**Kick-off: mobile trash can robot**

A university group studies how people react to everyday objects that move by themselves. It needs a litter barrel that drives up to people in halls and canteens, steered over Wi-Fi by a hidden operator with a gamepad. We will build ten a year.

- It carries the standard 32 gallon (121 L) round barrel: 698 mm tall, 620 mm over the handles, foot ring 434 mm across. Its twist-lock socket is 272.6 mm across and 48 mm deep, with four ramps. Cleaners take the barrel off by hand to empty it.
- Litter: 15 kg. Robot without litter: 16 kg at most.
- At most 700 mm wide and 920 mm high.
- At least 0.7 m/s on the level. It must climb 1:12 ramps and cross 13 mm changes of floor level, bevelled 1:2.
- 36 V, to suit the group's chargers, and 400 W of drive power. Three hours between charges, and no driving while on charge.
- It stops within 1 m on the level when the operator says so or when commands cease. A latching stop on the machine can be worked by foot and stands a 200 N kick.
- People will lift it by one barrel handle, with 150 N.
- Indoors, on dry floors. Drinks will run down the outside of the barrel.
- With the barrel off, the battery and circuit boards can be reached with the machine upright.

The group's technicians have ordinary hand tools and no special equipment.

Our workshop mills, turns, welds, prints and routes. Local firms do casting, moulding, sheet work, tube bending, plating, rubber and circuit boards, and the usual catalogues supply standard parts.

## Design

**What the floor and the litter ask**

At the limits the robot weighs 16 + 15 = 31 kg. A 1:12 ramp takes 31 × 9.81 / 12 = 25 N, a start at 1 m/s² takes 31 N, and rolling drag perhaps 5 N: 61 N in all. The loaded centre of mass lies about 0.34 m up, so braking at 1 m/s² down a 1:12 ramp moves its line of action 0.34 × (0.10 + 0.083) = 62 mm forward.

**1. Three casters carry, two wheels drive**

Two driven wheels and one caster would always stand firmly. But the axle would have to sit more than 62 mm ahead of the barrel's middle, and the barrel would swing out sideways whenever the robot turned on the spot among people. I put the driven wheels on the barrel's centreline and three casters on a 400 mm circle: two ahead, one behind. With the casters trailing, the front ones touch the floor 137 mm ahead of the axle and the rear one 225 mm behind.

**2. The drive wheels are sprung, not the casters**

With rigid wheels, front casters on a 13 mm step lift the deck at the axle by 13 × 225 / 362 = 8.1 mm, and the drive wheels hang in the air. Sprung casters would sink with the litter and change the grip. So the casters are rigid, and both motors ride on one swing frame that drops 12 mm and rises 8.6 mm.

Coming down a 13 mm step ahead, the drive wheels have to rise 8.1 mm, and reversing over the crest of a 1:12 ramp 7.5 mm. Bumpers 4 mm high, 128 mm behind the pivot, would stop them at 7.2 mm. So the bumpers are 2 mm high, which gives 7.2 + 2 × 92 / 128 = 8.6 mm.

The frame pivots 92 mm ahead of the axles and 66 mm above the floor. Two springs of 46 N act 52 mm from the pivot: 2 × 46 × 52 / 92 = 52 N at the tyres. The motors add 35 N and the arms about 4 N, so the tyres carry 91 N together, whatever the litter.

Driving ahead presses the tyres down by a further 66 / 92 = 0.72 N for each newton of push. At a friction of 0.7 they pass 64 / (1 − 0.5) = 128 N. Braking or reversing takes load away, which leaves 0.7 × 91 / 1.5 = 42 N. That is too little to reverse up a 13 mm step with litter, which stays open until the group answers.

**3. Hub motors instead of gearmotors**

Each wheel needs 61 / 2 × 0.07 = 2.1 N m at about 110 rpm. A small gearmotor gives that, but each side would then need its own shaft, bearings and coupling. A 140 mm hub motor brings all of these. It is rated at 3.2 N m, so two push with 2 × 3.2 / 0.07 = 91 N. Its two ball bearings lie on either side of the tread's middle, so they share its load. Two of 200 W make the 400 W.

**4. A steel tube takes the moment of the overhung wheels**

Two milled 6061-T6 arms clamp the axles and are pinched and pinned on a 16 × 2 mm stainless tube. The tube turns in nylon bushes 344 mm apart. At the motors' peak of 8 N m a tyre pushes with 114 N, and it may carry half the robot, 150 N. Together that is 188 N, 86 mm outside the bush: 16 N m on 275 mm³ is 59 MPa. The pin hole, 62.5 mm from the tyre's middle, leaves about 150 mm³: 188 × 62.5 / 150 = 78 MPa, against the 205 MPa at which 304 yields. Fatigue at the hole's edge has to be worked out before release. With a separate pivot for each arm, the deck would have to resist that moment.

**5. A routed deck with a hollow boss**

Moulding would suit the deck's shape, but ten a year cannot carry a mould. The deck is routed from 38 mm HDPE plate, with pockets from below that leave a 9 mm skin and ribs. It is 460 mm across and its lower edge lies 96 mm above the floor.

HDPE creeps under screws, so no clamp that holds a wheel squeezes it. Caster nuts clamp steel sleeves, and the bosses of pivot blocks and spring posts reach through the skin.

The boss that enters the barrel's socket is a ring routed from 50 mm plate and welded into the deck. Four sloping lugs wedge over the ramps in a 45° twist. Sprung fingers click behind the socket's lands at the stop, so the barrel does not unwind when lifted. Straps would need undoing at every emptying.

**6. Electronics inside the boss**

The boss's 244 mm bore is the driest place and opens when the barrel comes off. Battery and bare boards stand there on a 5 mm acrylic plate, with the computer, its tilt sensor and its 36 V to 5 V converter on a shelf above the motor controller. A loose lid sheds drips. Only cased parts hang below: relay, fuses and battery connector.

A power bank for the computer would hang under the plate, out of reach, and its USB-C charging lead would not block driving. The converter draws on the drive battery instead, through the main switch.

**7. Stopping without a working computer**

The computer toggles a pin while commands arrive and the stop key is free. A monostable drops the relay 0.2 s after the last pulse. The stop button and main switch lie in the same coil circuit. The falling relay takes the controller off the battery and lays a 0.5 ohm resistor across the controller, so the motors brake. The charger's plug holds the monostable cleared.

The stop button sits on a steel bracket under the leading edge. Its head ends 4 mm inside the deck's edge, so a shin meets the deck first and a toe still reaches the button.

**8. Cables**

Three phase wires and a Hall lead leave each motor through its hollow axle. They run in a bow that takes up the swing, then rise through a grommet. Clips hold the other looms between plate and tube, outside the casters' sweep.

**Making**

- Routed HDPE: deck, boss, lid.
- Milled 6061-T6: two arms, two pivot blocks.
- Turned: two aluminium spring posts, three steel caster sleeves.
- Sawn and drilled: the cross tube, with both pin holes drilled in one jig so that the arms stand level.
- Coiled stainless wire: two springs.
- Laser cut: steel clamp and backing plates, acrylic plate and shelf, foam pads.
- Laser cut and bent: aluminium battery bracket, steel switch bracket.
- Etched and soldered: two filter boards, one stop board.
- Soldered: the charger plug's link and lead.
- Bought: barrel, casters, hub motors, battery, converter, controller, computer, tilt sensor, charger plug, bushes, switches, relay, fasteners.

Measure a delivered barrel's socket and a motor's axle before cutting boss and arms.

**Assembly**

1. Weld the boss in; press in the sleeves; screw on the spring posts.
2. Fit the switch bracket, then the loaded electronics plate, then the casters.
3. Build the swing frame on its tube. Turn the deck over, set the springs on and screw the pivot blocks tight.
4. Fit the stop washers to the posts, clamp the axles and draw the wires up.
5. Turn it upright. Fit shelf, battery and lid, and test the stop circuit with the wheels lifted.
6. Twist the barrel on.

For service, the barrel, lid, battery bracket and shelf come off upwards. The converter is stuck on with adhesive tape and is peeled off the shelf first, with the battery unplugged, because its 36 V leads run on through the plate. Fuses are changed from below. The relay's nut is shut in above the plate, so a new relay means taking swing frame and plate off.

**Check against the brief**

The model that follows does not have wheel brakes yet. They, the test of the slope limit and the sums still to be worked out hold up its release.

- Barrel fit and removal by hand: to be tested on a delivered barrel. The fingers should let go at about 7 N m, or 12 N at each handle.
- Steering over Wi-Fi: the computer has the radio; its control program and the gamepad are not in the model yet.
- Size: met, 620 mm wide and 823 mm high.
- Mass: not shown yet. I estimate about 14.6 kg with the wiring, but the wheel brakes have to fit into the other 1.4 kg; weigh the first robot with them.
- Litter, 15 kg: met; the casters are rated at 40 kg each.
- Speed: met, limited to 0.8 m/s. I estimate that a loaded robot tripped at its front casters goes over from 0.95 m/s, so the limit stays.
- 1:12 ramp: met driving ahead, 91 N against 61 N. At the crest the drive wheels have to rise 7.1 mm ahead and 7.5 mm in reverse, and have 8.6. Reversing up it loaded needs 30 N of the 42 N grip, which leaves little for starting: 12 / 31 = 0.4 m/s², so the controller's 1 m/s² must be lowered for reverse.
- 13 mm level change: met when climbing ahead. The drive wheels then drop 8.1 of 12 mm, and the bevel asks at most half the front casters' 132 N, or 66 N; with drag that is 71 N of the motors' 91 N. To climb it themselves, the tyres need a friction of about 0.57, of the 0.7 assumed. Coming down ahead, the wheels have to rise 8.1 mm and have 8.6; that spares only 0.5 mm, to be tested with litter aboard, as the deck sags. Missed when reversing up loaded: the rear caster asks about 55 N, and the grip is 42 N. Will the group accept that the operator turns the robot round and climbs steps ahead?
- 36 V and 400 W: met, but the group's chargers need a new plug, with the link that blocks driving. One comes with each robot, on a lead with screw terminals that the technicians join to the charger's own lead.
- Three hours: to be tested. The battery gives 158 / 3 = 53 W on average. The 6 W computer with its converter and the relay's 2 W coil leave the drive 53 − 6 / 0.9 − 2 = 44 W, but only about 24 W once the wheel brakes draw on the same battery.
- No driving on charge: met, by the charger plug's link. The computer runs off the drive battery, so there is no other battery to charge.
- Stop within 1 m: to be tested. I estimate 0.5 m, plus about 0.16 m before the relay drops.
- Foot stop, 200 N: the bracket holds, with 43 MPa at its bolts against S235's yield of 235 MPa; the bought button has no kick rating and is to be tested.
- Lift by one handle: to be tested on the welded boss.
- Spilled drinks: to be tested. The weld and lid protect the boards, but there is no belly pan, so wiring under the deck is open to splashes from the floor.
- Access: met; the battery, the boards and the converter all stand inside the boss.

Trade-offs I accept, except where a change is named:

- There is no parking brake. Stopped on a 1:12 ramp, the robot creeps down at an estimated 0.45 m/s, so it must be parked on the level. Both wheels must get spring-applied brakes that only the closed stop relay releases, of at least 42 × 0.07 / 2 = 1.5 N m each, which uses all the tyres' grip, since 25 N would only balance the slope; how they fit the hub motors, within the 1.4 kg still free, has to be worked out. Held open, they draw perhaps 10 W each, which leaves the drive 44 − 20 = 24 W.
- Down a 1:12 ramp, loaded, the tyres' grip allows only (42 + 5 − 25) / 31 = 0.7 m/s² of braking, so the operator must come down slowly. Tripped there, it goes over from about 0.95 × (137 − 0.083 × 340) / 137 = 0.76 m/s, so a tilt sensor makes the computer limit the speed on slopes to 0.5 m/s, a value still to be tested. The sensor also feels the robot's own acceleration: a start at 1 m/s² reads like a slope of 1 / 9.81, about 1:10, and one down the ramp hides the slope. So the computer must take the wheels' acceleration off the reading. A robot that comes over the crest at 0.8 m/s needs (0.8² − 0.5²) / (2 × 0.7) = 0.28 m to slow to that, so the operator must come up to the crest slowly too.
- There is no stop at hand height, since the barrel comes off. The operator's stop covers the moving robot.
- A bump under one drive wheel lifts a front caster. This stays open: how far it lowers the 0.95 m/s has to be worked out.
- Each arm has only 4 mm of metal over its axle, so the axle clamp has to be tested.

design.py (build123d, millimetres) builds the pieces and their assembly, and ends with product, the parts list, where each made piece names the folder of its shop programs. Its other words: bodies: what moves as one, the first standing still; joins: how the copies of a body hold; joints: a tree, each at 0 in the pose drawn; holds_by: the pair that keeps a setting, or hand, or load; lifted: off the floor for this move; stops: copies that meet at the end of a range; rolls: how it runs on the floor; springs: their two ends; cables: drawn only; order: each copy with the way it comes from, and how far; show: about six seconds of the product at work; along: threaded on before the wire is fixed; carries: the load of its use; yearly: how many are made in a year; spec: the ratings, loads, sizes and flows of such a product; turn: leaves its place by turning; drives: what moves each axis; tools: tool points with their payload. Part 1 of 3:

FILE: design.py
"""A 32 gallon barrel on a round deck with three casters, driven by two sprung hub motors."""

from math import asin, atan2, cos, degrees, hypot, radians, sin, tan

from build123d import *


# ---------------------------------------------------------------- layout
TRACK = 516
WHEEL_D = 140
AXLE_Z = WHEEL_D / 2
CASTER_H, CASTER_SEAT = 100, 4  # the usual mounting height of a 75 mm stem caster, sunk into the deck; the swing frame takes up 3 more or less
DECK_Z = CASTER_H - CASTER_SEAT  # the deck's lower edge above the floor
DRAFT = 0.6
LEAN = tan(radians(DRAFT))

# ---------------------------------------------------------------- barrel, bought (z = 0 under its foot ring)
BARREL_H = 698
WALL = 3
RIM_R, LIP_Z = 280, 677
NECK_R, BAND_R, STEP_Z = 266, 262, 545
BODY_R, HEEL_R, HEEL_FILLET = 247.5, 228, 20
FOOT_R, FLOOR_Z = 217, 8
SEAM_Z, SEAM = 48, 0.3  # the mould's bottom insert leaves a line round the heel
HANDLE_HALF, HANDLE_X, CHEEK_X = 63.5, 310, 271.3
GRIP_TOP, GRIP_BOTTOM = 585, 555
GRIP_X = 286  # the grip's back, at the level of the step
CHEEK, CHEEK_BLEND = 4.8, 3
NEST_W, NEST_Z, NEST_SLOT = 24, 648, (270, 275)
RIM_PAD, RIM_PAD_ARC = 0.8, 35  # the lip is thicker over each handle
SOCKET_R, SOCKET_H = 136.3, 48  # the twist-lock socket of 32 to 55 gallon barrels
LAND_Z = (1, 20)  # the socket's rim and the top of the lands in it

# ---------------------------------------------------------------- twist lock: four ramps wedge under four lugs, up to a stop; y runs along the turn
LOCK_Z = 11  # the middle of the wedge face, above the deck
LOCK_RISE, LOCK_TWIST = 4, 45  # the ramps drop between the lugs anywhere from 36 to 58 degrees before the stop
LUG_R, LUG_TOP, LUG_Y, LUG_ROOT = 133.6, 17.5, (-41, 40), 2.5
RAMP_R, RAMP_Y = 128.4, (-35, 26)
STOP_Y = RAMP_Y[0] - 1.8  # from here to its far end a lug stands on a post: the stop, and the key that clocks the boss in the deck
# Each lug ends in a finger that bends inward. Its barb rides along a land in the socket, and clicks 1.35 deep behind it at the stop; it acts radially, so neither load nor lifting frees it.
# Four fingers of 19 N on flanks of 25 degrees hold 7 N m; the base, hanging on the ramps, turns them with 0.8.
FINGER_R, FINGER_SLIT, SLIT_ARC, SLIT_TOP = 129.1, 5, (8.8, 21), LUG_TOP + 0.5
BARB_R, BARB_AT, BARB_CREST, FLANK = 135.55, 15.2, 1, 25
LAND_R, LAND = 134.2, (-18, 13.7)  # degrees

# ---------------------------------------------------------------- deck and boss, routed from plate (z = 0 at the deck's lower edge)
DECK_R, DECK_T, DECK_EDGE = 230, 29, 1.5
SHOULDER_R, SHOULDER_Z, SHOULDER_BLEND = 217, 23, 6  # the edge slopes off between the caster pads
PAD_HALF, PAD_SLOPE = 32, 18.5
SKIN, CELL_CORNER = 9, 8.5
CELLS = [(130, 164, 64, 0), (174, 220, 21.5, -23.75), (174, 220, 21.5, 23.75)]  # pockets from below: radii, arc and middle, from a caster's place
BELLY, BELLY_R, BOLT_CIRCLE = 9, 158, 148
BOSS_R, BOSS_H, BOSS_LEAD = 127.5, 45, 1.5  # it fits the barrel's twist-lock socket
BAY_R = 122  # battery and boards stand in this bore
REBATE, REBATE_PLAY, WELD_VEE = 5, 0.2, 2  # the boss stands in a rebate, and is welded round its inside with hot air
NOTCH_W, NOTCH_X, NOTCH_Y = 10, (116, 125), STOP_Y - 1.4  # for each lug's post
CASTER_CIRCLE, CASTER_PLACES = 200, [270 + 72 * k for k in range(5)]
RECESS_R, RECESS_DEPTH, RECESS_SPLAY, RECESS_RIM, RECESS_CORNER = 27, 15, 15, 4, 7
LID_R, LID_T, LID_SPIGOT, LID_PLAY = 126, 2.5, 2.5, 0.8  # it sheds drips while the barrel is off, and the barrel shuts it in
# Knurled steel sleeves carry the clamp of the stem nuts (20 N m) through the plastic: outside, bore and length
STEM_SLEEVE, SLEEVE_PRESS = (15, 10.2, DECK_T - RECESS_DEPTH - CASTER_SEAT), 0.08

# ---------------------------------------------------------------- casters; all three stand on the floor
CASTERS = [CASTER_PLACES[k] % 360 for k in (0, 2, 3)]  # the two places beside the drive wheels stay empty
CASTER_D, CASTER_W, CASTER_CORE, TRAIL = 75, 22, 57, 25
CROWN_R, CROWN_Z, FORK_HALF, FORK_T = 23, 84, 14.5, 2
RACE_R, RACE_H, COLLAR_R = 20, 6, 14
STEM_L, COLLAR_SEAT = 25, 2 * COLLAR_R + 1
SWIVEL = -90  # the way that the wheels trail

# ---------------------------------------------------------------- hub motor, bought (z along the axle, outward from the middle of the tread)
RIM_HALF, SEAT_D, FLANGE_D, FLANGE_Z = 14, 110, 116, 16
CONE_D, FACE_D, FACE_Z = 105, 87, 32
SECTORS, SECTOR_ARC, SECTOR_R, SECTOR_DEPTH, SECTOR_CORNER = 5, 36, (12, 40.5), 3, 1.7
EYE_D, EYE_RING, EYE_DEPTH = 11, (8.5, 11), 1
TYRE_HALF, SIPES = 16.5, 20
TREAD_GROOVE, TREAD_GROOVE_Z = 1.4, 4.5  # to each side of the smooth middle band
SPLINES, SPLINE_D, SPLINE_DEPTH = 12, 9.525, 1.5  # ribs in the tyre's bore lie in flutes of the rim
SPLINE_R = (SEAT_D + SPLINE_D) / 2 - SPLINE_DEPTH
COVER_T, COVER_SCREWS, COVER_PCD, COVER_TAP = 3, 6, 103, 9
REGISTER_D, REGISTER_L = 97, 3
RING_D, RING_BORE, RING_Z = 96, 90, (-9, 12)
ROOM_D, ROOM_Z, SHELL_FLOOR = 88, 17.5, 26
SHELL_RIBS, SHELL_RIB, POCKET_R, POCKET_CORNER = 6, 3, (18, 42.5), 5
MAGNETS, MAGNET_T, MAGNET_ARC = 30, 2.5, 11.5  # they stand on the shell's shoulder
TEETH, STATOR_D, STATOR_BORE, YOKE_D, STACK = 27, 84, 50, 58, (-8, 12)
COIL_END = 4
CARRIER_Z, CARRIER_CUP, CARRIER_LIP = (2, 16), 44, 58
DOWEL, DOWEL_L, DOWEL_R = 2, 6, 27  # a spring pin clocks the stator, so that its leads face the axle's window
CARRIER_HOLES, CARRIER_HOLE, CARRIER_PCD = 4, 8, 34
OUTER_BEARING, INNER_BEARING = (12, 17.1, 28, 8), (17, 22.8, 35, 10)  # 6001 and 6003: bore, inner ring, outside, width
COVER_FACE, COVER_BOSS_D, COVER_NOSE_D = -15.5, 42, 30
SEAL_D, SEAL_W = 25, 3
COVER_END = COVER_FACE - INNER_BEARING[3] - 1 - SEAL_W
AXLE_D, AXLE_FLAT, AXLE_BORE, AXLE_STEP, CLAMP_L = 16, 6.5, 9, -33, 30
AXLE_END, AXLE_TIP = AXLE_STEP - CLAMP_L, ROOM_Z + OUTER_BEARING[3]
COLLAR_D, BORE_END = 22, -6
WINDOW_W, WINDOW_Z, WINDOW_FLOOR = 8, (-14, -1), 1.5  # the wires leave the axle here
BUSH_WALL, BUSH_L, BUSH_LIP, BUSH_PRESS = 0.6, 6, 1, 0.04  # the end bush is filled with silicone round the wires
KEY, KEY_L, KEY_SUNK, KEYWAY_TO = 5, 12, 3, 10.8  # DIN 6885
KEY_Z = sum(CARRIER_Z) / 2
RING_PRESS, STATOR_PRESS, CARRIER_PRESS = 0.09, 0.08, 0.03  # interference, on the diameter; the ring is knurled too, since the warm shell grows
END_PLAY = 0.2  # the wheel floats so far between the axle's two shoulders
HOUSING_PRESS, JOURNAL_PLAY, SPIGOT_PLAY = 0.015, 0.012, 0.05  # the turning outer rings sit tight (N7); the standing inner ones slide on by hand (g6), so no force passes the balls
HALL_ANGLES, HALL_R = [270 + 3 * k * 360 / TEETH for k in (-1, 0, 1)], 41  # every third slot: 120 electrical degrees
HALL_BOARD_R, HALL_BOARD_ARC, HALL_BOARD_T = (25.5, 43.5), 100, 1
HALL_BOARD_Z = STACK[0] - COIL_END
HALL_PADS, HALL_PAD_R = [244 + 5 * k for k in range(5)], 27.2  # seen from the board's top
LEG_PITCH = 1.27
RIGHT_WHEEL_TURN = 20

# ---------------------------------------------------------------- swing frame (z = 0 on the axles, x = 0 at the right arm's outer face)
# Two trailing arms on one steel beam carry the motors. The casters carry the litter, and two springs keep 90 N on the tyres, so no wheel load bends the deck.
# The wheels drop 12 and rise 8.6: they keep their grip on a 13 sill (8.1) and at the foot and the crest of a 1:12 ramp (7.5). Driving ahead presses them down harder.
# Over a bump under one wheel a front caster lifts before the other tyre does.
SEAT_X = TRACK / 2 + AXLE_STEP
PIVOT_Y, PIVOT_Z, PIVOT_X = 92, -4, 172
BEAM_D, BEAM_WALL, BEAM_PLAY, LEAD_IN = 16, 2, 0.1, 0.5
PLUG_HEAD, PLUG_L = 2, 8
BLOCK_W, BLOCK_L, BLOCK_R, BLOCK_SHOULDER = 18, 48, 14, 25  # each pivot block stands in a cell of the deck, against its skin
BLOCK_TOP = DECK_Z + DECK_T - SKIN - AXLE_Z - PIVOT_Z
BLOCK_HOLES, BOSS_D, BLOCK_TAP = [(0, y) for y in (-15, 15)], 12, 20  # bosses reach through the skin and carry the screws' clamp (8 N m)
PIVOT_BUSH, BUSH_FLANGE, END_FLOAT = (16.2, 20), (26, 1.5), 0.5  # bore and outside; across and thick
ARM_TOP, SEAT_FACE, NOSE_R, NOSE_W = 12, 1 - AXLE_FLAT, 12, 25  # the face lies 1 short of the axle's flat, so that the plate squeezes the axle
NOSE_IN = PIVOT_X + BLOCK_W / 2 + BUSH_FLANGE[1] + END_FLOAT - SEAT_X
NOSE_X, NOSE_FROM = NOSE_IN + NOSE_W / 2, 54
SLIT, SLIT_FROM, PINCH_HOLE = 2, 62, 5.1  # one M5 (5 N m) draws the slit shut, and passes through the beam as a cross pin
BEAM_L = 2 * (SEAT_X + NOSE_IN + NOSE_W)
TAIL_Y, TAIL_W, ARM_CORNER, ARM_ROOT = -38, 18, 3, 8
BUMPER, BUMPER_AT = (12, 10, 2), (-9, -31)  # foot, top, height; it meets an empty caster pad
SPRING_AT, SPRING_POCKET, POST_HOLE = (-28, 40), (21, 4), 16
SPRING_D, SPRING_WIRE, SPRING_COILS, SPRING_FREE = 20, 1.6, 7, 71  # 1.3 N/mm: 46 N as drawn, 37 to 52 over the travel
POST_D, POST_L, POST_FLANGE, POST_SPIGOT, POST_TAP = 12, 60, (24, 2), (16, 5), 16  # the post seats the spring, and the washer on its end stops the arm's drop
POST_TOP = BLOCK_TOP + PIVOT_Z
SPRING_Z = ARM_TOP - SPRING_POCKET[1]
SPRING_L = POST_TOP - POST_FLANGE[1] - SPRING_Z
WIDE_WASHER = (6.6, 22, 2)  # ISO 7094
GROOVE_PLAY = 0.1
CLAMP_W, CLAMP_T, BACKING_T = 44, 6.35, 2.66
CLAMP_HOLES = [(-CLAMP_L / 2 + x, y) for x in (-6, 6) for y in (-13, 13)]  # M6, drawn to 2 N m

# ---------------------------------------------------------------- round plate and what it carries
# The plate shuts the hollow boss from below. Battery and all bare boards stand on it, inside the boss; only cased parts hang under it.
PLATE_R, PLATE_T = BELLY_R, 5
PLATE_TOP = DECK_Z - BELLY
PLATE_Z = PLATE_TOP - PLATE_T
PLATE_BOLTS = [(BOLT_CIRCLE * cos(radians(a + 36)), BOLT_CIRCLE * sin(radians(a + 36))) for a in CASTER_PLACES]
VENT, VENTS = (40, 5), [(-48, 6), (48, 6), (-23, 107), (23, 107)]
GROMMET, GROMMET_LIP, GROMMETS = (14, 18, 22), 1.5, [(-94, 2), (94, 2), (80, -75)]  # bore, hole, flange
BATTERY, BATTERY_Y = (90, 135, 60), -48  # it lies across the robot, on two pads; no screw ends under it
CONVERTER, CONVERTER_AT = (24, 32, 12), (-58, 60)  # it lies on the shelf, beside the computer and between two shelf screws
SHEET_T, FOAM, FOAM_FITTED = 1.52, (70, 20, 6), 4
FOAM_AT, SOLE_AT = (-18, 18), (-40, 40)
PILLAR = 10  # the battery's bracket stands on four pillars, and so comes off from above
CAGE = (*BATTERY[:2], FOAM_FITTED + BATTERY[2] - PILLAR)
FOOT_TO, FOOT_HOLE = 62, 55
BRACKET_W, BRACKET_HOLES, BRACKET_SLOTS, BRACKET_SLOT = 60, (-10, 10), (-28, 0, 28), (20, 12)
TONGUE_W, TONGUE_DROP, HAT_PLAY = 24, 16, 0.8
SHORT_POST, TALL_POST, STANDOFF, STUD, PCB_T = 12, 25, 6, 6, 1.6
BOARD_Z = PLATE_TOP + SHORT_POST
CONTROLLER, CONTROLLER_Y = (140, 50), 60
CONTROLLER_HOLES = [(x, y) for x in (-66, 66) for y in (-21, 21)]  # take the hole pattern from the bought board
POLE, TERMINAL_X, TERMINAL_Y, TERMINAL_Z, DC_X = 7.62, 33, -20, 4.5, 65
HEADER_X, HEADER_Y, HEADER_H, HEADER_PITCH, HEADER_BODY = 30, 20, 8.5, 2.54, 2.5
MICRO_X = -55
FILTER, FILTER_SOCKET_Y, SOCKET_PITCH = (31, 22), 11, 2
FILTER_HOLES = [(x, FILTER_SOCKET_Y) for x in (-11.5, 11.5)]  # turned round on its header, the board misses its posts
SHELF_HALF, SHELF_Y, SHELF_T, SHELF_CUT = 72, (33, 105), 3, (28, 17)  # the computer stands on a shelf over the controller; it lifts out through the boss
SHELF_Z = BOARD_Z + PCB_T + TALL_POST
COMPUTER, COMPUTER_AT = (85, 56), (-10, 74)  # its origin lies between the four holes
COMPUTER_HOLES = [(x, y) for x in (-29, 29) for y in (-24.5, 24.5)]  # Raspberry Pi pattern, 58 x 49
PORTS_X, USB_Y, USB_C_X, GPIO_Y, GPIO_ROWS = 55, (1, 19), -21.3, 24.5, 20
STOP_BOARD, STOP_BOARD_AT = (30, 50), (88, -36)
STOP_HOLES = [(x, y) for x in (-11.5, 11.5) for y in (-21.5, 21.5)]
XH_PITCH, XH_H, LOOM_SOCKET, BEAT_SOCKET = 2.5, 7, (7, -14), (2, 21)  # JST XH: poles, and place along the stop board
XT60_AT, XT60_HOLES, XT60_BODY, XT60_GRIP = (-92, -48), (-12.5, 12.5), (16, 8.4), 18
FUSE_AT, CHARGE_FUSE_AT, FUSE_TAB = (-58, -112), (45, -113), 12
RELAY_AT, RELAY, RELAY_TAB, RELAY_PINS = (106, 34), (28, 43, 28), 9, 8.5  # with its socket, whose back is its origin
LANE_X, LANE_Y, LANE_Z = (-82, 76), -52, PLATE_Z - 3.4  # the looms run here, between plate and beam and outside the casters' sweep
CLIPS = [(LANE_X[0], 50, 90), (LANE_X[0], 112, 90), (LANE_X[1], -42, 90), (LANE_X[1], 62, 90), (LANE_X[1], 112, 90), (-20, LANE_Y, 0), (25, LANE_Y, 0)]

# ---------------------------------------------------------------- switch panel
PANEL_Y, PANEL_HALF, PANEL_DROP, PANEL_AXIS = 207, 64, 47, 30  # upright under the deck, which keeps drips off it; the stop's head ends 4 inside the deck's edge, where a toe reaches it
PANEL_BEND = 90
BUTTON_X, CHARGE_X, SWITCH_X = 0, 40, -52
PANEL_BOLTS, PANEL_SPACER = [(x, 180) for x in (-46, 46)], (5.3, 10, DECK_T - SKIN)
ROCKER, ROCKER_TABS = (12.7, 19), [(x, y) for x in (-3.5, 3.5) for y in (-4, 4)]
CHARGE_PINS = [(-2.5, -1.2), (0, 2.5), (2.5, -1.2)]  # minus, inhibit, plus
RESISTOR_AT, RESISTOR_HOLES = (0, 180), [(-10.7, -20), (10.7, 20)]  # the steel bracket is its heat sink
BLOCK_SCREWS = [(s * PIVOT_X, PIVOT_Y + y) for s in (-1, 1) for _, y in BLOCK_HOLES]
SPRINGS = [(s * (SEAT_X + SPRING_AT[0]), SPRING_AT[1]) for s in (-1, 1)]
DECK_HOLES = {5.5: PLATE_BOLTS + PANEL_BOLTS, BOSS_D + 0.5: BLOCK_SCREWS + SPRINGS}


# ================================================================ sketches
def polar(r, angle):
    return r * cos(radians(angle)), r * sin(radians(angle))


def outline(corners, on=Plane.XZ):
    """A polygon; a corner's third number rounds it."""
    with BuildSketch(on) as sketch:
        Polygon(*[c[:2] for c in corners], align=None)
        for x, y, radius in (c for c in corners if len(c) == 3):
            fillet(sketch.vertices().sort_by_distance((x, y, 0))[0], radius)
    return sketch.sketch


def sector(inner, outer, arc, about=0, z=0, corner=0):
    """A piece of a ring, arc degrees wide."""
    with BuildSketch(Plane.XY.offset(z)) as sketch:
        with BuildLine():
            a = CenterArc((0, 0), outer, about - arc / 2, arc)
            b = CenterArc((0, 0), inner, about + arc / 2, -arc)
            Line(a @ 1, b @ 0)
            Line(b @ 1, a @ 0)
        make_face()
        if corner:
            fillet(sketch.vertices(), corner)
    return sketch.sketch


def slab(x0, x1, half, z):
    """A level rectangle from x0 to x1, half to each side."""
    return outline([(x0, -half), (x1, -half), (x1, half), (x0, half)], Plane.XY.offset(z))


def wedge_face(z):
    """The plane on which lug and ramp meet; it rises along the turn."""
    return Plane((0, 0, z), z_dir=(0, -tan(radians(LOCK_RISE)), 1))


UP = (Align.CENTER, Align.CENTER, Align.MIN)
DOWN = (Align.CENTER, Align.CENTER, Align.MAX)

# ================================================================ barrel
LIP = 3
SEAM_R = HEEL_R + (BODY_R - HEEL_R) * (SEAM_Z - FLOOR_Z) / (STEP_Z - FLOOR_Z)
BARREL_OUTSIDE = [
    (0, SOCKET_H), (SOCKET_R, SOCKET_H), (SOCKET_R, LAND_Z[0]), (SOCKET_R + WALL, LAND_Z[0]), (SOCKET_R + WALL, FLOOR_Z),
    (HEEL_R - SEAM, FLOOR_Z, HEEL_FILLET), (SEAM_R - SEAM, SEAM_Z), (SEAM_R, SEAM_Z), (BODY_R, STEP_Z), (BAND_R, STEP_Z, 2.5),
    (NECK_R, BARREL_H - WALL), (RIM_R - LIP - 0.2, BARREL_H - WALL), (RIM_R - LIP + 0.2, LIP_Z), (RIM_R, LIP_Z)]
BARREL_INSIDE = [
    (0, SOCKET_H + WALL), (SOCKET_R + WALL, SOCKET_H + WALL, WALL), (SOCKET_R + WALL + 0.5, FLOOR_Z + WALL),
    (HEEL_R - WALL, FLOOR_Z + WALL, HEEL_FILLET - WALL), (BODY_R - WALL, STEP_Z + WALL, WALL), (BAND_R - WALL, STEP_Z + WALL),
    (NECK_R - WALL, BARREL_H - 1.5), (NECK_R - WALL + 1.5, BARREL_H)]


def drafted(side, low, high):
    """A side outline, extruded across y between two leaning flanks: low and high are (half width, z)."""
    with BuildPart() as part:
        extrude(outline(side), HANDLE_HALF + 5, both=True)
        extrude(outline([low, high, (-high[0], high[1]), (-low[0], low[1])], Plane.YZ), HANDLE_X + 10, dir=(1, 0, 0), mode=Mode.INTERSECT)
    return part.part


def handle_blank():
    """All that a handle spans from the step to the rim, less the finger room between wall and grip."""
    top, fall, inner = BARREL_H - WALL / 2, LEAN * (BARREL_H - STEP_Z), HANDLE_HALF - CHEEK
    side = [(BODY_R + 2, STEP_Z + 1), (BAND_R - 6, STEP_Z + 0.5), (HANDLE_X - 0.4, GRIP_BOTTOM, 5), (HANDLE_X + 1.4, top), (BODY_R + 2, top)]
    fingers = [(BODY_R, STEP_Z), (GRIP_X, STEP_Z), (RIM_R, BARREL_H), (BODY_R, BARREL_H)]
    return drafted(side, (HANDLE_HALF - fall, STEP_Z), (HANDLE_HALF, BARREL_H)) - drafted(fingers, (inner + fall, STEP_Z), (inner, BARREL_H))


def handle():
    """Two triangular cheeks and a hollow grip."""
    blank, inner = handle_blank(), HANDLE_HALF - CHEEK
    trough = [(GRIP_X + 3, GRIP_BOTTOM), (HANDLE_X - 3.8, GRIP_BOTTOM + 3.5), (HANDLE_X - 3.2, GRIP_TOP), (HANDLE_X + 5, GRIP_TOP), (HANDLE_X + 5, LIP_Z),
              (RIM_R - 4, LIP_Z), (RIM_R - 4, GRIP_TOP), (GRIP_X + 1.6, GRIP_TOP)]
    room = drafted(trough, (inner - 1.3, GRIP_BOTTOM), (inner, LIP_Z))
    with BuildPart() as part:
        add(blank)
        slope = [(HANDLE_X + 1, GRIP_TOP), (HANDLE_X + 5, GRIP_TOP), (HANDLE_X + 5, BARREL_H), (CHEEK_X, BARREL_H), (CHEEK_X, LIP_Z)]
        extrude(outline(slope), HANDLE_HALF + 5, both=True, mode=Mode.SUBTRACT)
        add(room, mode=Mode.SUBTRACT)
    return part.part


def nesting_lug():
    """A stop under the rim, on which stacked barrels stand: a tab that hangs from the lip, and two ribs on the wall behind it."""
    with BuildPart() as lug:
        extrude(slab(BAND_R, RIM_R - 1.5, NEST_W / 2, BARREL_H - 2), NEST_Z - BARREL_H + 2, dir=(0, 0, 1), taper=DRAFT)
        extrude(slab(BAND_R - 1, RIM_R - 4.5, NEST_W / 2 - 2.6, NEST_Z), BARREL_H - NEST_Z, taper=DRAFT, mode=Mode.SUBTRACT)
        extrude(slab(*NEST_SLOT, NEST_W, NEST_Z), LIP_Z - NEST_Z, taper=DRAFT, mode=Mode.SUBTRACT)
    return lug.part


RIM_EDGE = [(RIM_R, LIP_Z), (RIM_R - 0.4, BARREL_H, 2)]


def rim_pad():
    with BuildPart() as pad:
        revolve(outline([(RIM_R - 2.2, LIP_Z), *[(r + RIM_PAD, *more) for r, *more in RIM_EDGE], (RIM_R - 2.2, BARREL_H)]), Axis.Z, RIM_PAD_ARC)
    return pad.part.rotate(Axis.Z, -RIM_PAD_ARC / 2)


def cheek_blend(y, way):
    """The blend between the band and the side of a cheek that lies at y and faces that way."""
    with BuildPart() as blend:
        for z in (STEP_Z + WALL, BARREL_H - WALL + 1):
            r = BAND_R + (NECK_R - BAND_R) * (z - STEP_Z) / (BARREL_H - WALL - STEP_Z)
            side = y - way * LEAN * (BARREL_H - z)
            turn = degrees(asin((side + way * CHEEK_BLEND) / (r + CHEEK_BLEND)))
            x, _ = polar(r + CHEEK_BLEND, turn)
            with BuildSketch(Plane.XY.offset(z)):
                with BuildLine():
                    arc = RadiusArc((x, side), polar(r, turn), way * CHEEK_BLEND)
                    Polyline(arc @ 1, polar(r - 1, turn), (x - CHEEK_BLEND - 1, side - way), (x, side - way), arc @ 0)
                make_face()
        loft(ruled=True)
    return blend.part


def lock_band(inner, outer, y0, y1, z=0):
    """A piece of a ring about +x, cut off square at y0 and y1."""
    with BuildSketch(Plane.XY.offset(z)) as band:
        add(sector(inner, outer, 60))
        with Locations((outer / 2, (y0 + y1) / 2)):
            Rectangle(outer + 2, y1 - y0, mode=Mode.INTERSECT)
    return band.sketch


def lock_ramp():
    """A land in the socket with a flank at each end, and the ramp that stands on it."""
    flank = degrees((SOCKET_R + 1 - LAND_R) / tan(radians(FLANK)) / SOCKET_R)
    with BuildSketch(Plane.XY.offset(LAND_Z[0])) as plan:
        with BuildLine():
            face = CenterArc((0, 0), LAND_R, LAND[0], LAND[1] - LAND[0])
            back = CenterArc((0, 0), SOCKET_R + 1, LAND[1] + flank, LAND[0] - LAND[1] - 2 * flank)
            Line(face @ 1, back @ 0)
            Line(back @ 1, face @ 0)
        make_face()
        add(lock_band(RAMP_R, SOCKET_R, *RAMP_Y))
    with BuildPart() as over_ramp:
        extrude(sector(RAMP_R - 1, LAND_R, LAND[1] - LAND[0], sum(LAND) / 2), LAND_Z[1], dir=(0, 0, 1))
        split(bisect_by=wedge_face(LOCK_Z), keep=Keep.TOP)
    with BuildPart() as ramp:
        extrude(plan.sketch, LAND_Z[1] - LAND_Z[0], dir=(0, 0, 1))
        add(over_ramp.part, mode=Mode.SUBTRACT)
    return ramp.part


def make_barrel():
    grip, lug, pad, ramp = handle(), nesting_lug(), rim_pad(), lock_ramp()
    blends = [cheek_blend(s * y, s * way) for s in (-1, 1) for y, way in ((HANDLE_HALF, 1), (HANDLE_HALF - CHEEK, -1))]
    with BuildPart() as barrel:
        revolve(outline(BARREL_OUTSIDE + RIM_EDGE[1:] + [(0, BARREL_H)]), Axis.Z)
        revolve(outline([(FOOT_R - LIP, 0), (FOOT_R, 0), (FOOT_R + 0.2, FLOOR_Z + 4), (FOOT_R - LIP - 0.2, FLOOR_Z + 4)]), Axis.Z)
        for feature in (grip, blends, pad):
            with PolarLocations(0, 2):
                add(feature)
        with PolarLocations(0, 2, 90):
            add(lug)
        with PolarLocations(0, 4):
            add(ramp)
        revolve(outline(BARREL_INSIDE + [(NECK_R, BARREL_H + 2), (0, BARREL_H + 2)]), Axis.Z, mode=Mode.SUBTRACT)
    return barrel.part


# ================================================================ deck
def recess_plan(corner=RECESS_CORNER):
    """A caster nut's recess: round about the stem, and splayed to the rim."""
    x, y = polar(RECESS_R, 90 + RECESS_SPLAY)
    far = y + (45 - x) * tan(radians(RECESS_SPLAY))
    with BuildSketch() as plan:
        with BuildLine():
            a = ThreePointArc((CASTER_CIRCLE + x, y), (CASTER_CIRCLE - RECESS_R, 0), (CASTER_CIRCLE + x, -y))
            Polyline(a @ 1, (CASTER_CIRCLE + 45, -far), (CASTER_CIRCLE + 45, far), a @ 0)
        make_face()
        with Locations(Rotation(0, 0, 180)):
            Circle(DECK_R - RECESS_RIM, mode=Mode.INTERSECT)
        if corner:
            fillet(plan.vertices().sort_by(Axis.X)[-2:], corner)
    return plan.sketch


SHOULDER = [(SHOULDER_R, DECK_T), (DECK_R - 0.8, SHOULDER_Z, SHOULDER_BLEND), (DECK_R + 0.5, SHOULDER_Z - 7)]


def shoulder_dip():
    """What slopes off the edge between two pads; each pad ends in a ramp."""
    run = SHOULDER_Z + PAD_HALF
    with BuildPart() as dip:
        revolve(outline(SHOULDER + [(DECK_R + 1, DECK_T + 1), (SHOULDER_R, DECK_T + 1)]), Axis.Z, 72)
        ramp = outline([(-1, 0), (PAD_HALF + run, 0), (PAD_HALF + run, DECK_T - run * tan(radians(PAD_SLOPE))), (PAD_HALF, DECK_T), (PAD_HALF, DECK_T + 2), (-1, DECK_T + 2)], Plane.YZ)
        pad = extrude(ramp, DECK_R + 5, dir=(1, 0, 0), mode=Mode.SUBTRACT)
        add(pad.mirror(Plane.XZ).rotate(Axis.Z, 72), mode=Mode.SUBTRACT)
    return dip.part


def make_deck():
    seat, floor = BOSS_R + REBATE_PLAY, DECK_T - REBATE
    dips = [shoulder_dip().rotate(Axis.Z, place) for place in CASTER_PLACES]
    cells = [sector(inner, outer, arc, place + about, -BELLY, CELL_CORNER) for inner, outer, arc, about in CELLS for place in CASTER_PLACES]
    recesses = [recess_plan().rotate(Axis.Z, place).moved(Location((0, 0, DECK_T))) for place in CASTER_PLACES]
    with BuildPart() as deck:
        revolve(outline([(BAY_R, -BELLY), (BELLY_R, -BELLY), (BELLY_R, 0), (DECK_R, 0), (DECK_R, DECK_T, DECK_EDGE), (seat + LEAD_IN, DECK_T), (seat, DECK_T - LEAD_IN),
                         (seat, floor), (BAY_R + WELD_VEE, floor), (BAY_R, floor - WELD_VEE)]), Axis.Z)
        for dip in dips:
            add(dip, mode=Mode.SUBTRACT)
        for recess in recesses:
            extrude(recess, RECESS_DEPTH, dir=(0, 0, -1), mode=Mode.SUBTRACT)
        for cell in cells:
            extrude(cell, BELLY + DECK_T - SKIN, dir=(0, 0, 1), mode=Mode.SUBTRACT)
        with BuildSketch(Plane.XY.offset(floor)), PolarLocations(0, 4):
            SlotCenterPoint((sum(NOTCH_X) / 2, NOTCH_Y), (NOTCH_X[1], NOTCH_Y), NOTCH_W)
        extrude(amount=REBATE, mode=Mode.SUBTRACT)
        with Locations([Location((*polar(CASTER_CIRCLE, a), 0), (180, 0, 0)) for a in CASTERS]):
            CounterBoreHole(STEM_SLEEVE[0] / 2, COLLAR_SEAT / 2, CASTER_SEAT)
        for d, places in DECK_HOLES.items():
            with Locations(places):
                Hole(d / 2)
    return deck.part


def boss_plan():
    """The boss from above, with its four lugs and their barbs."""
    root, crest = LUG_R - 0.2, BARB_CREST / 2
    half = crest + (BARB_R - root) / tan(radians(FLANK))
    lug = lock_band(BOSS_R - 3, LUG_R, *LUG_Y)
    barb = outline([(root - 1, -half), (root, -half), (BARB_R, -crest), (BARB_R, crest), (root, half), (root - 1, half)], Plane.XY).rotate(Axis.Z, BARB_AT)
    with BuildSketch() as plan:
        Circle(BOSS_R)
        with PolarLocations(0, 4):
            add([lug, barb])
        fillet([v for v in plan.vertices() if abs(hypot(v.X, v.Y) - BOSS_R) < 0.01], LUG_ROOT)
    return plan.sketch


def ramp_way():
    """Where the barrel's ramp slides in under a lug."""
    with BuildSketch() as plan:
        add(lock_band(BOSS_R, BARB_R + 2, STOP_Y, LUG_Y[1] + 2 * LUG_ROOT))
        fillet(plan.vertices().sort_by_distance((BAY_R, STOP_Y, 0))[0], LUG_ROOT)
    return plan.sketch


def finger_slit():
    with BuildSketch() as slit:
        SlotArc(CenterArc((0, 0), FINGER_R - FINGER_SLIT / 2, SLIT_ARC[0], SLIT_ARC[1] - SLIT_ARC[0], mode=Mode.PRIVATE), FINGER_SLIT)
    return slit.sketch


def make_boss():
    """z = 0 on the deck."""
    foot = Location((0, 0, -REBATE))
    with BuildPart() as way:
        extrude(ramp_way().moved(foot), REBATE + LUG_TOP, dir=(0, 0, 1))
        split(bisect_by=wedge_face(LOCK_Z), keep=Keep.BOTTOM)
    slit = extrude(finger_slit().moved(foot), REBATE + SLIT_TOP, dir=(0, 0, 1))
    with BuildPart() as boss:
        extrude(boss_plan().moved(foot), REBATE + LUG_TOP, dir=(0, 0, 1))
        revolve(outline([(0, LUG_TOP), (BOSS_R, LUG_TOP), (BOSS_R, BOSS_H - BOSS_LEAD), (BOSS_R - BOSS_LEAD, BOSS_H), (0, BOSS_H)]), Axis.Z)
        Hole(BAY_R)
        for cut in (way.part, slit):
            with PolarLocations(0, 4):
                add(cut, mode=Mode.SUBTRACT)
    return boss.part


def make_bay_lid():
    r = BAY_R - LID_PLAY
    with BuildPart() as lid:
        revolve(outline([(0, -LID_SPIGOT), (r - 1, -LID_SPIGOT), (r, 1 - LID_SPIGOT), (r, 0), (LID_R, 0), (LID_R, LID_T), (0, LID_T)]), Axis.Z)
    return lid.part


SLEEVE_R = (STEM_SLEEVE[0] + SLEEVE_PRESS) / 2
SLEEVE_OUTSIDE = [(SLEEVE_R - 0.3, 0), (SLEEVE_R, 1), (SLEEVE_R, STEM_SLEEVE[2])]


def make_stem_sleeve():
    _, bore, length = STEM_SLEEVE
    with BuildPart() as sleeve:
        revolve(outline([(bore / 2, 0), *SLEEVE_OUTSIDE, (bore / 2, length)]), Axis.Z)
    return sleeve.part


# ================================================================ casters, bought (z = 0 on the floor, x along the trail)
def make_caster_stem():
    """The rivet, the cap of the ball race, the collar that bears on the deck, and the thread."""
    cap, tip = CROWN_Z + RACE_H, CASTER_H + STEM_L
    with BuildPart() as stem:
        revolve(outline([(0, CROWN_Z - 6), (8, CROWN_Z - 6), (8, CROWN_Z - FORK_T - 0.1), (5, CROWN_Z - FORK_T - 0.1), (5, CROWN_Z + 0.1), (RACE_R, CROWN_Z + 0.1),
                         (RACE_R, cap, 4), (COLLAR_R, cap), (COLLAR_R, CASTER_H, 0.8), (5, CASTER_H), (5, tip - 0.6), (4.4, tip), (0, tip)]), Axis.Z)
    return stem.part


def make_caster_fork():
    axle, skirt = CASTER_D / 2, CASTER_D + 2.5
    with BuildPart() as fork:
        with BuildSketch():
            Circle(CROWN_R)
        extrude(amount=CROWN_Z)
        fillet(fork.edges().sort_by(Axis.Z)[-1], 3)
        extrude(slab(0, TRAIL + 8, FORK_HALF, 0), skirt + 3)
        Cylinder(CROWN_R - FORK_T, CROWN_Z - FORK_T, align=UP, mode=Mode.SUBTRACT)
        extrude(slab(0, TRAIL + 9, FORK_HALF - FORK_T, 0), skirt, mode=Mode.SUBTRACT)
        side = [(-CROWN_R - 1, CROWN_Z), (-CROWN_R - 1, CASTER_D - 1), (-6, CASTER_D - 6, 10), (TRAIL + 7.5, axle - 18, 6.5), (CROWN_R + 1, skirt), (CROWN_R + 1, CROWN_Z)]
        extrude(outline(side), 30, both=True, mode=Mode.INTERSECT)
        with Locations((TRAIL - 5.5, 0, axle + 28)):
            Box(3.5, 60, 6, mode=Mode.SUBTRACT)
        Cylinder(5.1, CROWN_Z, align=UP, mode=Mode.SUBTRACT)
        with Locations(Location((TRAIL, 0, axle), (90, 0, 0))):
            Cylinder(3, 2 * FORK_HALF)
            for turn in (0, 180):
                with Locations(Rotation(turn, 0, 0) * Location((0, 0, FORK_HALF))):
                    Cone(4.5, 3, 1.8, align=UP)
    return fork.part


def make_caster_wheel():
    r, half, boss = CASTER_CORE / 2, CASTER_W / 2 - 0.5, FORK_HALF - FORK_T - 0.3
    side = [(3.05, boss), (9, boss, 1), (10, 4, 1), (r - 4, 4, 1), (r - 3, half), (r, half)]
    with BuildPart() as wheel:
        revolve(outline(side + [(c[0], -c[1], *c[2:]) for c in reversed(side)]), Axis.Z)
    return wheel.part


def make_caster_tread():
    r, half = CASTER_D / 2, CASTER_W / 2
    with BuildPart() as tread:
        revolve(outline([(CASTER_CORE / 2, -half), (r, -half, 4), (r, half, 4), (CASTER_CORE / 2, half)]), Axis.Z)
    return tread.part


# ================================================================ hub motor
SHELL_HOUSING, COVER_HOUSING = [(bearing[2] - HOUSING_PRESS) / 2 for bearing in (OUTER_BEARING, INNER_BEARING)]
SPIGOT_R = (REGISTER_D - SPIGOT_PLAY) / 2
SHELL_SEAT = [(SEAT_D / 2 - 1, -RIM_HALF), (SEAT_D / 2, -RIM_HALF + 1), (SEAT_D / 2, RIM_HALF), (FLANGE_D / 2, RIM_HALF)]
SHELL_CONE = [(FACE_D / 2, FACE_Z), (CONE_D / 2, FLANGE_Z), (FLANGE_D / 2 - 0.5, FLANGE_Z), (FLANGE_D / 2, FLANGE_Z - 0.5)]
SHELL_BORE = [
    (REGISTER_D / 2 + 0.4, -RIM_HALF), (REGISTER_D / 2, -RIM_HALF + 0.4), (REGISTER_D / 2, -RIM_HALF + REGISTER_L + 0.5), (RING_D / 2, RING_Z[0] - 0.5),
    (RING_D / 2, RING_Z[1]), (ROOM_D / 2, RING_Z[1]), (ROOM_D / 2, ROOM_Z), (SHELL_HOUSING + 0.5, ROOM_Z), (SHELL_HOUSING, ROOM_Z + 0.5),
    (SHELL_HOUSING, AXLE_TIP), (11, AXLE_TIP), (11, AXLE_TIP + 1)]


def shell_pockets(corner=POCKET_CORNER):
    with BuildSketch(Plane.XY.offset(ROOM_Z)) as pockets:
        Circle(POCKET_R[1])
        Circle(POCKET_R[0], mode=Mode.SUBTRACT)
        with PolarLocations(POCKET_R[1] / 2, SHELL_RIBS):
            Rectangle(POCKET_R[1] + 2, SHELL_RIB, mode=Mode.SUBTRACT)
        if corner:
            fillet(pockets.vertices(), corner)
    return pockets.sketch


def face_sector(k):
    return sector(*SECTOR_R, SECTOR_ARC, k * 360 / SECTORS, FACE_Z - SECTOR_DEPTH, SECTOR_CORNER)


def make_rotor_shell():
    pockets = shell_pockets()
    with BuildPart() as shell:
        revolve(outline(SHELL_SEAT + SHELL_CONE[::-1] + [(0, FACE_Z), (0, AXLE_TIP + 1)] + SHELL_BORE[::-1]), Axis.Z)
        extrude(pockets, SHELL_FLOOR - ROOM_Z, dir=(0, 0, 1), mode=Mode.SUBTRACT)
        for k in range(SECTORS):
            extrude(face_sector(k), SECTOR_DEPTH, dir=(0, 0, 1), mode=Mode.SUBTRACT)
        with BuildSketch(Plane.XY.offset(FACE_Z)):
            Circle(EYE_RING[1])
            Circle(EYE_RING[0], mode=Mode.SUBTRACT)
            Circle(EYE_D / 2)
        extrude(amount=-EYE_DEPTH, mode=Mode.SUBTRACT)
        with Locations((0, 0, -RIM_HALF)), PolarLocations(COVER_PCD / 2, COVER_SCREWS):
            Cylinder(1.5, COVER_TAP, align=UP, mode=Mode.SUBTRACT)
            Cylinder(1.25, COVER_TAP + 2, align=UP, mode=Mode.SUBTRACT)
        with PolarLocations(SPLINE_R, SPLINES, 180 / SPLINES):
            Cylinder(SPLINE_D / 2, RIM_HALF, align=DOWN, mode=Mode.SUBTRACT)
    return shell.part


def make_tyre():
    r, bore = WHEEL_D / 2, SEAT_D / 2
    with BuildPart() as tyre:
        with BuildSketch(Plane.XZ):
            with BuildLine():
                bead = Polyline((bore, 0), (bore, RIM_HALF), (FLANGE_D / 2 + 0.2, RIM_HALF), (FLANGE_D / 2 + 1, TYRE_HALF - 0.5))
                wall = ThreePointArc(bead @ 1, (r - 6, TYRE_HALF - 1), (r - 2.5, 11.5))
                crown = ThreePointArc(wall @ 1, (r - 0.8, 7.5), (r, 3.5))
                Line(crown @ 1, (r, 0))
                mirror(about=Plane.XZ)
            make_face()
        revolve(axis=Axis.Z)
        with BuildSketch():
            with PolarLocations(SPLINE_R, SPLINES, 180 / SPLINES):
                Circle(SPLINE_D / 2)
            Circle(bore + 1, mode=Mode.INTERSECT)
        extrude(amount=-RIM_HALF)
        with Locations([(0, 0, side * TREAD_GROOVE_Z) for side in (-1, 1)]):
            Torus(r, TREAD_GROOVE / 2, mode=Mode.SUBTRACT)
        # slanted sipes in both shoulders
        for side in (-1, 1):
            with PolarLocations(r - 2.4, SIPES), Locations(Location((0, 0, side * 11), (0, -side * 30, 0)) * Rotation(side * 25, 0, 0)):
                with Locations((-0.8, 0, 0)):
                    Box(4, 1.2, 14, align=(Align.MIN, Align.CENTER, Align.CENTER), mode=Mode.SUBTRACT)
    return tyre.part


COVER_INSIDE = [
    (RING_BORE / 2, -RIM_HALF + REGISTER_L), (RING_BORE / 2, COVER_FACE), (COVER_HOUSING + 0.5, COVER_FACE), (COVER_HOUSING, COVER_FACE - 0.5),
    (COVER_HOUSING, COVER_FACE - INNER_BEARING[3]), (SEAL_D / 2 - 0.5, COVER_FACE - INNER_BEARING[3])]
COVER_SPIGOT = [
    (SPIGOT_R - 0.5, -RIM_HALF + REGISTER_L), (SPIGOT_R, -RIM_HALF + REGISTER_L - 0.5), (SPIGOT_R, -RIM_HALF),
    (FLANGE_D / 2, -RIM_HALF), (FLANGE_D / 2, -RIM_HALF - COVER_T + 0.5)]
COVER_OUTSIDE = [
    (COVER_NOSE_D / 2, COVER_END), (COVER_NOSE_D / 2, COVER_END + SEAL_W), (COVER_BOSS_D / 2 - 1, COVER_END + SEAL_W), (COVER_BOSS_D / 2, COVER_END + SEAL_W + 1),
    (COVER_BOSS_D / 2, -22), (45.5, -19), (47.5, -RIM_HALF - COVER_T),
    (FLANGE_D / 2 - 0.5, -RIM_HALF - COVER_T), (FLANGE_D / 2, -RIM_HALF - COVER_T + 0.5)]
COVER_SEAL = [(SEAL_D / 2 + 0.3, COVER_END), (SEAL_D / 2, COVER_END + 0.3), (SEAL_D / 2, COVER_END + SEAL_W), (SEAL_D / 2 - 0.5, COVER_END + SEAL_W)]


def make_motor_cover():
    with BuildPart() as cover:
        revolve(outline(COVER_INSIDE + COVER_SEAL[::-1] + COVER_OUTSIDE[:-1] + COVER_SPIGOT[::-1]), Axis.Z)
        with PolarLocations(COVER_PCD / 2, COVER_SCREWS):
            Hole(1.7)
    return cover.part


def make_magnet_ring():
    r, bore, (z0, z1) = (RING_D + RING_PRESS) / 2, RING_BORE / 2, RING_Z
    with BuildPart() as ring:
        revolve(outline([(bore, z0), (r, z0), (r, z1), (bore, z1)]), Axis.Z)
        chamfer(ring.edges().filter_by(GeomType.CIRCLE), 0.5)
    return ring.part


def make_magnet():
    with BuildPart() as magnet:
        extrude(sector(RING_BORE / 2 - MAGNET_T, RING_BORE / 2 - 0.02, MAGNET_ARC, z=STACK[0]), STACK[1] - STACK[0], dir=(0, 0, 1))
    return magnet.part


def make_stator():
    """The laminated core: a yoke and 27 teeth with shoes."""
    with BuildPart() as stator:
        with BuildSketch(Plane.XY.offset(STACK[0])):
            Circle(STATOR_D / 2)
            Circle(STATOR_D / 2 - 2, mode=Mode.SUBTRACT)
            with PolarLocations(STATOR_D / 2 - 1, TEETH, HALL_ANGLES[1]):
                Rectangle(4, 2, mode=Mode.SUBTRACT)
            with PolarLocations((YOKE_D + STATOR_D) / 4 - 1, TEETH, HALL_ANGLES[1] + 180 / TEETH):
                Rectangle((STATOR_D - YOKE_D) / 2, 3.6)
            Circle(YOKE_D / 2)
            Circle(STATOR_BORE / 2, mode=Mode.SUBTRACT)
            with Locations((0, DOWEL_R)):
                Circle(DOWEL / 2 + 0.1, mode=Mode.SUBTRACT)
        extrude(amount=STACK[1] - STACK[0])
        with Locations([Location((*polar(HALL_R + 0.75, a), STACK[0]), a) for a in HALL_ANGLES]):
            Box(3, 4.1, 3, align=UP, mode=Mode.SUBTRACT)
    return stator.part

def make_winding():
    """A coil on each tooth, and the ring of leads that joins them in star."""
    middle, length = sum(STACK) / 2, STACK[1] - STACK[0]
    with BuildPart() as coil:
        for r, width in ((YOKE_D / 2 + 0.3, 6.5), (STATOR_D / 2 - 2.7, 8.8)):
            with BuildSketch(Plane.YZ.offset(r)), Locations((0, middle)):
                RectangleRounded(width, length + 2 * COIL_END, 2.2)
        loft()
        with Locations((0, 0, middle)):
            Box(STATOR_D, 3.6, length, mode=Mode.SUBTRACT)
    with BuildPart() as winding:
        revolve(outline([(YOKE_D / 2 - 0.2, STACK[0] - 3), (YOKE_D / 2 + 1, STACK[0] - 3), (YOKE_D / 2 + 1, STACK[0] - 1), (YOKE_D / 2 - 0.2, STACK[0] - 1)]), Axis.Z)
        with PolarLocations(0, TEETH, HALL_ANGLES[1] + 180 / TEETH):
            add(coil.part)
    return winding.part


CARRIER_OUTSIDE = [
    (STATOR_BORE / 2 - 0.5, STACK[0]), ((STATOR_BORE + STATOR_PRESS) / 2, STACK[0] + 1), ((STATOR_BORE + STATOR_PRESS) / 2, STACK[1]),
    (CARRIER_LIP / 2, STACK[1]), (CARRIER_LIP / 2, STACK[1] + 2)]
CARRIER_BACK = [(12.5, CARRIER_Z[1]), (12.5, STACK[1] + 2), (CARRIER_LIP / 2, STACK[1] + 2)]
CARRIER_INSIDE = [
    (CARRIER_CUP / 2 + 0.5, STACK[0]), (CARRIER_CUP / 2, STACK[0] + 0.5), (CARRIER_CUP / 2, CARRIER_Z[0]),
    (INNER_BEARING[0] / 2 + 0.5, CARRIER_Z[0]), (INNER_BEARING[0] / 2, CARRIER_Z[0] + 0.5), (INNER_BEARING[0] / 2, CARRIER_Z[1])]


def make_stator_carrier():
    with BuildPart() as carrier:
        revolve(outline(CARRIER_OUTSIDE + CARRIER_BACK[1::-1] + CARRIER_INSIDE[::-1]), Axis.Z)
        with PolarLocations(CARRIER_PCD / 2, CARRIER_HOLES, 45):
            Hole(CARRIER_HOLE / 2)
        with Locations((-DOWEL_R, 0)):
            Hole(DOWEL / 2)
        with Locations((KEYWAY_TO / 2, 0, KEY_Z)):
            Box(KEYWAY_TO, KEY, 20, mode=Mode.SUBTRACT)
    return carrier.part


RELIEF_W, RELIEF = 1.1, 0.2
AXLE_SHOULDER_D, AXLE_SHOULDER_Z = 15, ROOM_Z - END_PLAY
AXLE_SEATS = [  # ground: diameter, from, to
    (INNER_BEARING[0] - JOURNAL_PLAY, AXLE_STEP, COVER_FACE - RELIEF_W), (INNER_BEARING[0] + CARRIER_PRESS, CARRIER_Z[0] + RELIEF_W, CARRIER_Z[1]),
    (OUTER_BEARING[0] - JOURNAL_PLAY, AXLE_SHOULDER_Z + RELIEF_W, AXLE_TIP)]


def make_axle():
    (inner, *_), (middle, *_), (outer, *_) = [(d / 2, a, b) for d, a, b in AXLE_SEATS]
    with BuildPart() as axle:
        revolve(outline([
            (0, AXLE_END), (AXLE_D / 2 - 0.5, AXLE_END), (AXLE_D / 2, AXLE_END + 0.5), (AXLE_D / 2, AXLE_STEP), (inner - 0.2, AXLE_STEP), (inner, AXLE_STEP + 0.6),
            (inner, COVER_FACE - RELIEF_W), (inner - RELIEF, COVER_FACE - RELIEF_W), (inner - RELIEF, COVER_FACE), (COLLAR_D / 2, COVER_FACE),
            (COLLAR_D / 2, CARRIER_Z[0]), (inner - RELIEF, CARRIER_Z[0]), (inner - RELIEF, CARRIER_Z[0] + RELIEF_W), (middle, CARRIER_Z[0] + RELIEF_W),
            (middle, CARRIER_Z[1] - 0.5), (middle - 0.5, CARRIER_Z[1]), (AXLE_SHOULDER_D / 2, CARRIER_Z[1]), (AXLE_SHOULDER_D / 2, AXLE_SHOULDER_Z),
            (outer - RELIEF, AXLE_SHOULDER_Z), (outer - RELIEF, AXLE_SHOULDER_Z + RELIEF_W), (outer, AXLE_SHOULDER_Z + RELIEF_W),
            (outer, AXLE_TIP - 0.5), (outer - 0.5, AXLE_TIP), (0, AXLE_TIP)]), Axis.Z)
        point = AXLE_BORE / 2 / tan(radians(59))
        revolve(outline([(0, AXLE_END), (AXLE_BORE / 2 + 0.5, AXLE_END), (AXLE_BORE / 2, AXLE_END + 0.5), (AXLE_BORE / 2, BORE_END), (0, BORE_END + point)]), Axis.Z, mode=Mode.SUBTRACT)
        with Locations((0, -AXLE_FLAT - 5, AXLE_END)):
            Box(AXLE_D, 10, CLAMP_L - 0.5, align=UP, mode=Mode.SUBTRACT)
        with BuildSketch(Plane.XZ.offset(-WINDOW_FLOOR)), Locations((0, sum(WINDOW_Z) / 2)):
            SlotOverall(WINDOW_Z[1] - WINDOW_Z[0], WINDOW_W, rotation=90)
        extrude(amount=COLLAR_D, mode=Mode.SUBTRACT)
        with BuildSketch(Plane.XZ.offset(INNER_BEARING[0] / 2 - KEY_SUNK)), Locations((0, KEY_Z)):
            SlotOverall(KEY_L, KEY, rotation=90)
        extrude(amount=KEY, mode=Mode.SUBTRACT)
    return axle.part


def make_key():
    with BuildPart() as key:
        with BuildSketch(Plane.XZ.offset(INNER_BEARING[0] / 2 - KEY_SUNK)), Locations((0, KEY_Z)):
            SlotOverall(KEY_L, KEY, rotation=90)
        extrude(amount=KEY)
    return key.part


def make_dowel():
    with BuildPart() as dowel:
        Cylinder(DOWEL / 2 + 0.04, DOWEL_L, align=UP)
        chamfer(dowel.edges().filter_by(GeomType.CIRCLE), 0.2)
        Hole(DOWEL / 2 - 0.4)
        Box(DOWEL, 0.2, DOWEL_L, align=(Align.MIN, Align.CENTER, Align.MIN), mode=Mode.SUBTRACT)
    return dowel.part


def make_window_bush():
    """It lines the axle's window, to keep the wires off the steel."""
    length = WINDOW_Z[1] - WINDOW_Z[0]
    with BuildPart() as bush:
        for more, height in ((BUSH_PRESS, -BUSH_L), (2 * BUSH_LIP, BUSH_LIP)):
            with BuildSketch():
                SlotOverall(length + more, WINDOW_W + more, rotation=90)
            extrude(amount=height)
        with BuildSketch():
            SlotOverall(length - 2 * BUSH_WALL, WINDOW_W - 2 * BUSH_WALL, rotation=90)
        extrude(amount=BUSH_L, both=True, mode=Mode.SUBTRACT)
    return bush.part


def make_end_bush():
    with BuildPart() as bush:
        Cylinder((AXLE_BORE + BUSH_PRESS) / 2, BUSH_L, align=UP)
        Cylinder(AXLE_BORE / 2 + BUSH_LIP, BUSH_LIP, align=DOWN)
        Hole(AXLE_BORE / 2 - BUSH_WALL)
    return bush.part


def ring(bore, outside, width):
    """A bearing's ring, a washer or a seal."""
    with BuildPart() as part:
        Cylinder(outside / 2, width, align=UP)
        Cylinder(bore / 2, width, align=UP, mode=Mode.SUBTRACT)
    return part.part


def make_bearing(bore, inner, outside, width):
    """The inner ring, and the outer ring with its balls and seals."""
    return ring(bore, inner, width), ring(inner + 0.2, outside, width)


def make_shaft_seal():
    """As sold: its lip is 0.4 under the shaft's size, and its rubber skin 0.2 over the bore's."""
    r, outside = (INNER_BEARING[0] - 0.4) / 2, (SEAL_D + 0.2) / 2
    with BuildPart() as seal:
        revolve(outline([(outside, 0), (outside, SEAL_W), (r + 1.5, SEAL_W), (r, 1), (r, 0.5), (r + 0.8, 0.5), (r + 2, 1.8), (SEAL_D / 2 - 1, 1.8), (SEAL_D / 2 - 1, 0)]), Axis.Z)
    return seal.part


def hall_legs(angle):
    return [(Location((0, 0), angle) * Location((HALL_R, k * LEG_PITCH))).position for k in (-1, 0, 1)]


def make_hall_board():
    with BuildPart() as board:
        extrude(sector(*HALL_BOARD_R, HALL_BOARD_ARC, HALL_ANGLES[1]), HALL_BOARD_T, dir=(0, 0, 1))
        with Locations([leg for a in HALL_ANGLES for leg in hall_legs(a)]):
            Hole(0.35)
        with Locations([polar(HALL_PAD_R, a) for a in HALL_PADS]):
            Hole(0.4)
    return board.part


def make_hall_sensor():
    with BuildPart() as sensor:
        Box(1.5, 4, 3, align=UP)
        with GridLocations(0, LEG_PITCH, 1, 3):
            Box(0.4, 0.4, COIL_END + HALL_BOARD_T + 0.6, align=DOWN)
    return sensor.part


# ================================================================ swing frame
def swing_to(behind, above, level):
    """Degrees that the frame drops until its point, so far behind and above the pivot, lies at that level over the pivot."""
    return degrees(atan2(above, behind) - asin(level / hypot(behind, above)))


STOP_LEVER, STOP_GAP = PIVOT_Y - SPRING_AT[1] + WIDE_WASHER[1] / 2, POST_TOP - POST_L - PIVOT_Z
DROOP = round(-swing_to(STOP_LEVER, STOP_GAP, SEAT_FACE - PIVOT_Z), 2)
BUMP = round(swing_to(PIVOT_Y - BUMPER_AT[1] + BUMPER[1] / 2, ARM_TOP + BUMPER[2] - PIVOT_Z, DECK_Z - AXLE_Z - PIVOT_Z), 2)
ARM_BOTTOM, NOSE_Y = PIVOT_Z - NOSE_R, PIVOT_Y + NOSE_R


def arm_plan(z=0):
    """The right arm from above: tail, axle seat, spring seat and nose."""
    seat, nose = CLAMP_W / 2, NOSE_IN + NOSE_W
    return outline([
        (-TAIL_W, TAIL_Y, ARM_CORNER), (0, TAIL_Y, ARM_CORNER), (0, seat + 4, ARM_ROOT), (nose, SLIT_FROM - 4, ARM_ROOT), (nose, NOSE_Y, ARM_CORNER), (NOSE_IN, NOSE_Y, ARM_CORNER),
        (NOSE_IN, seat + 8, ARM_ROOT), (-CLAMP_L, seat - 2, ARM_ROOT), (-CLAMP_L, -seat - 2, ARM_CORNER)], Plane.XY.offset(z))
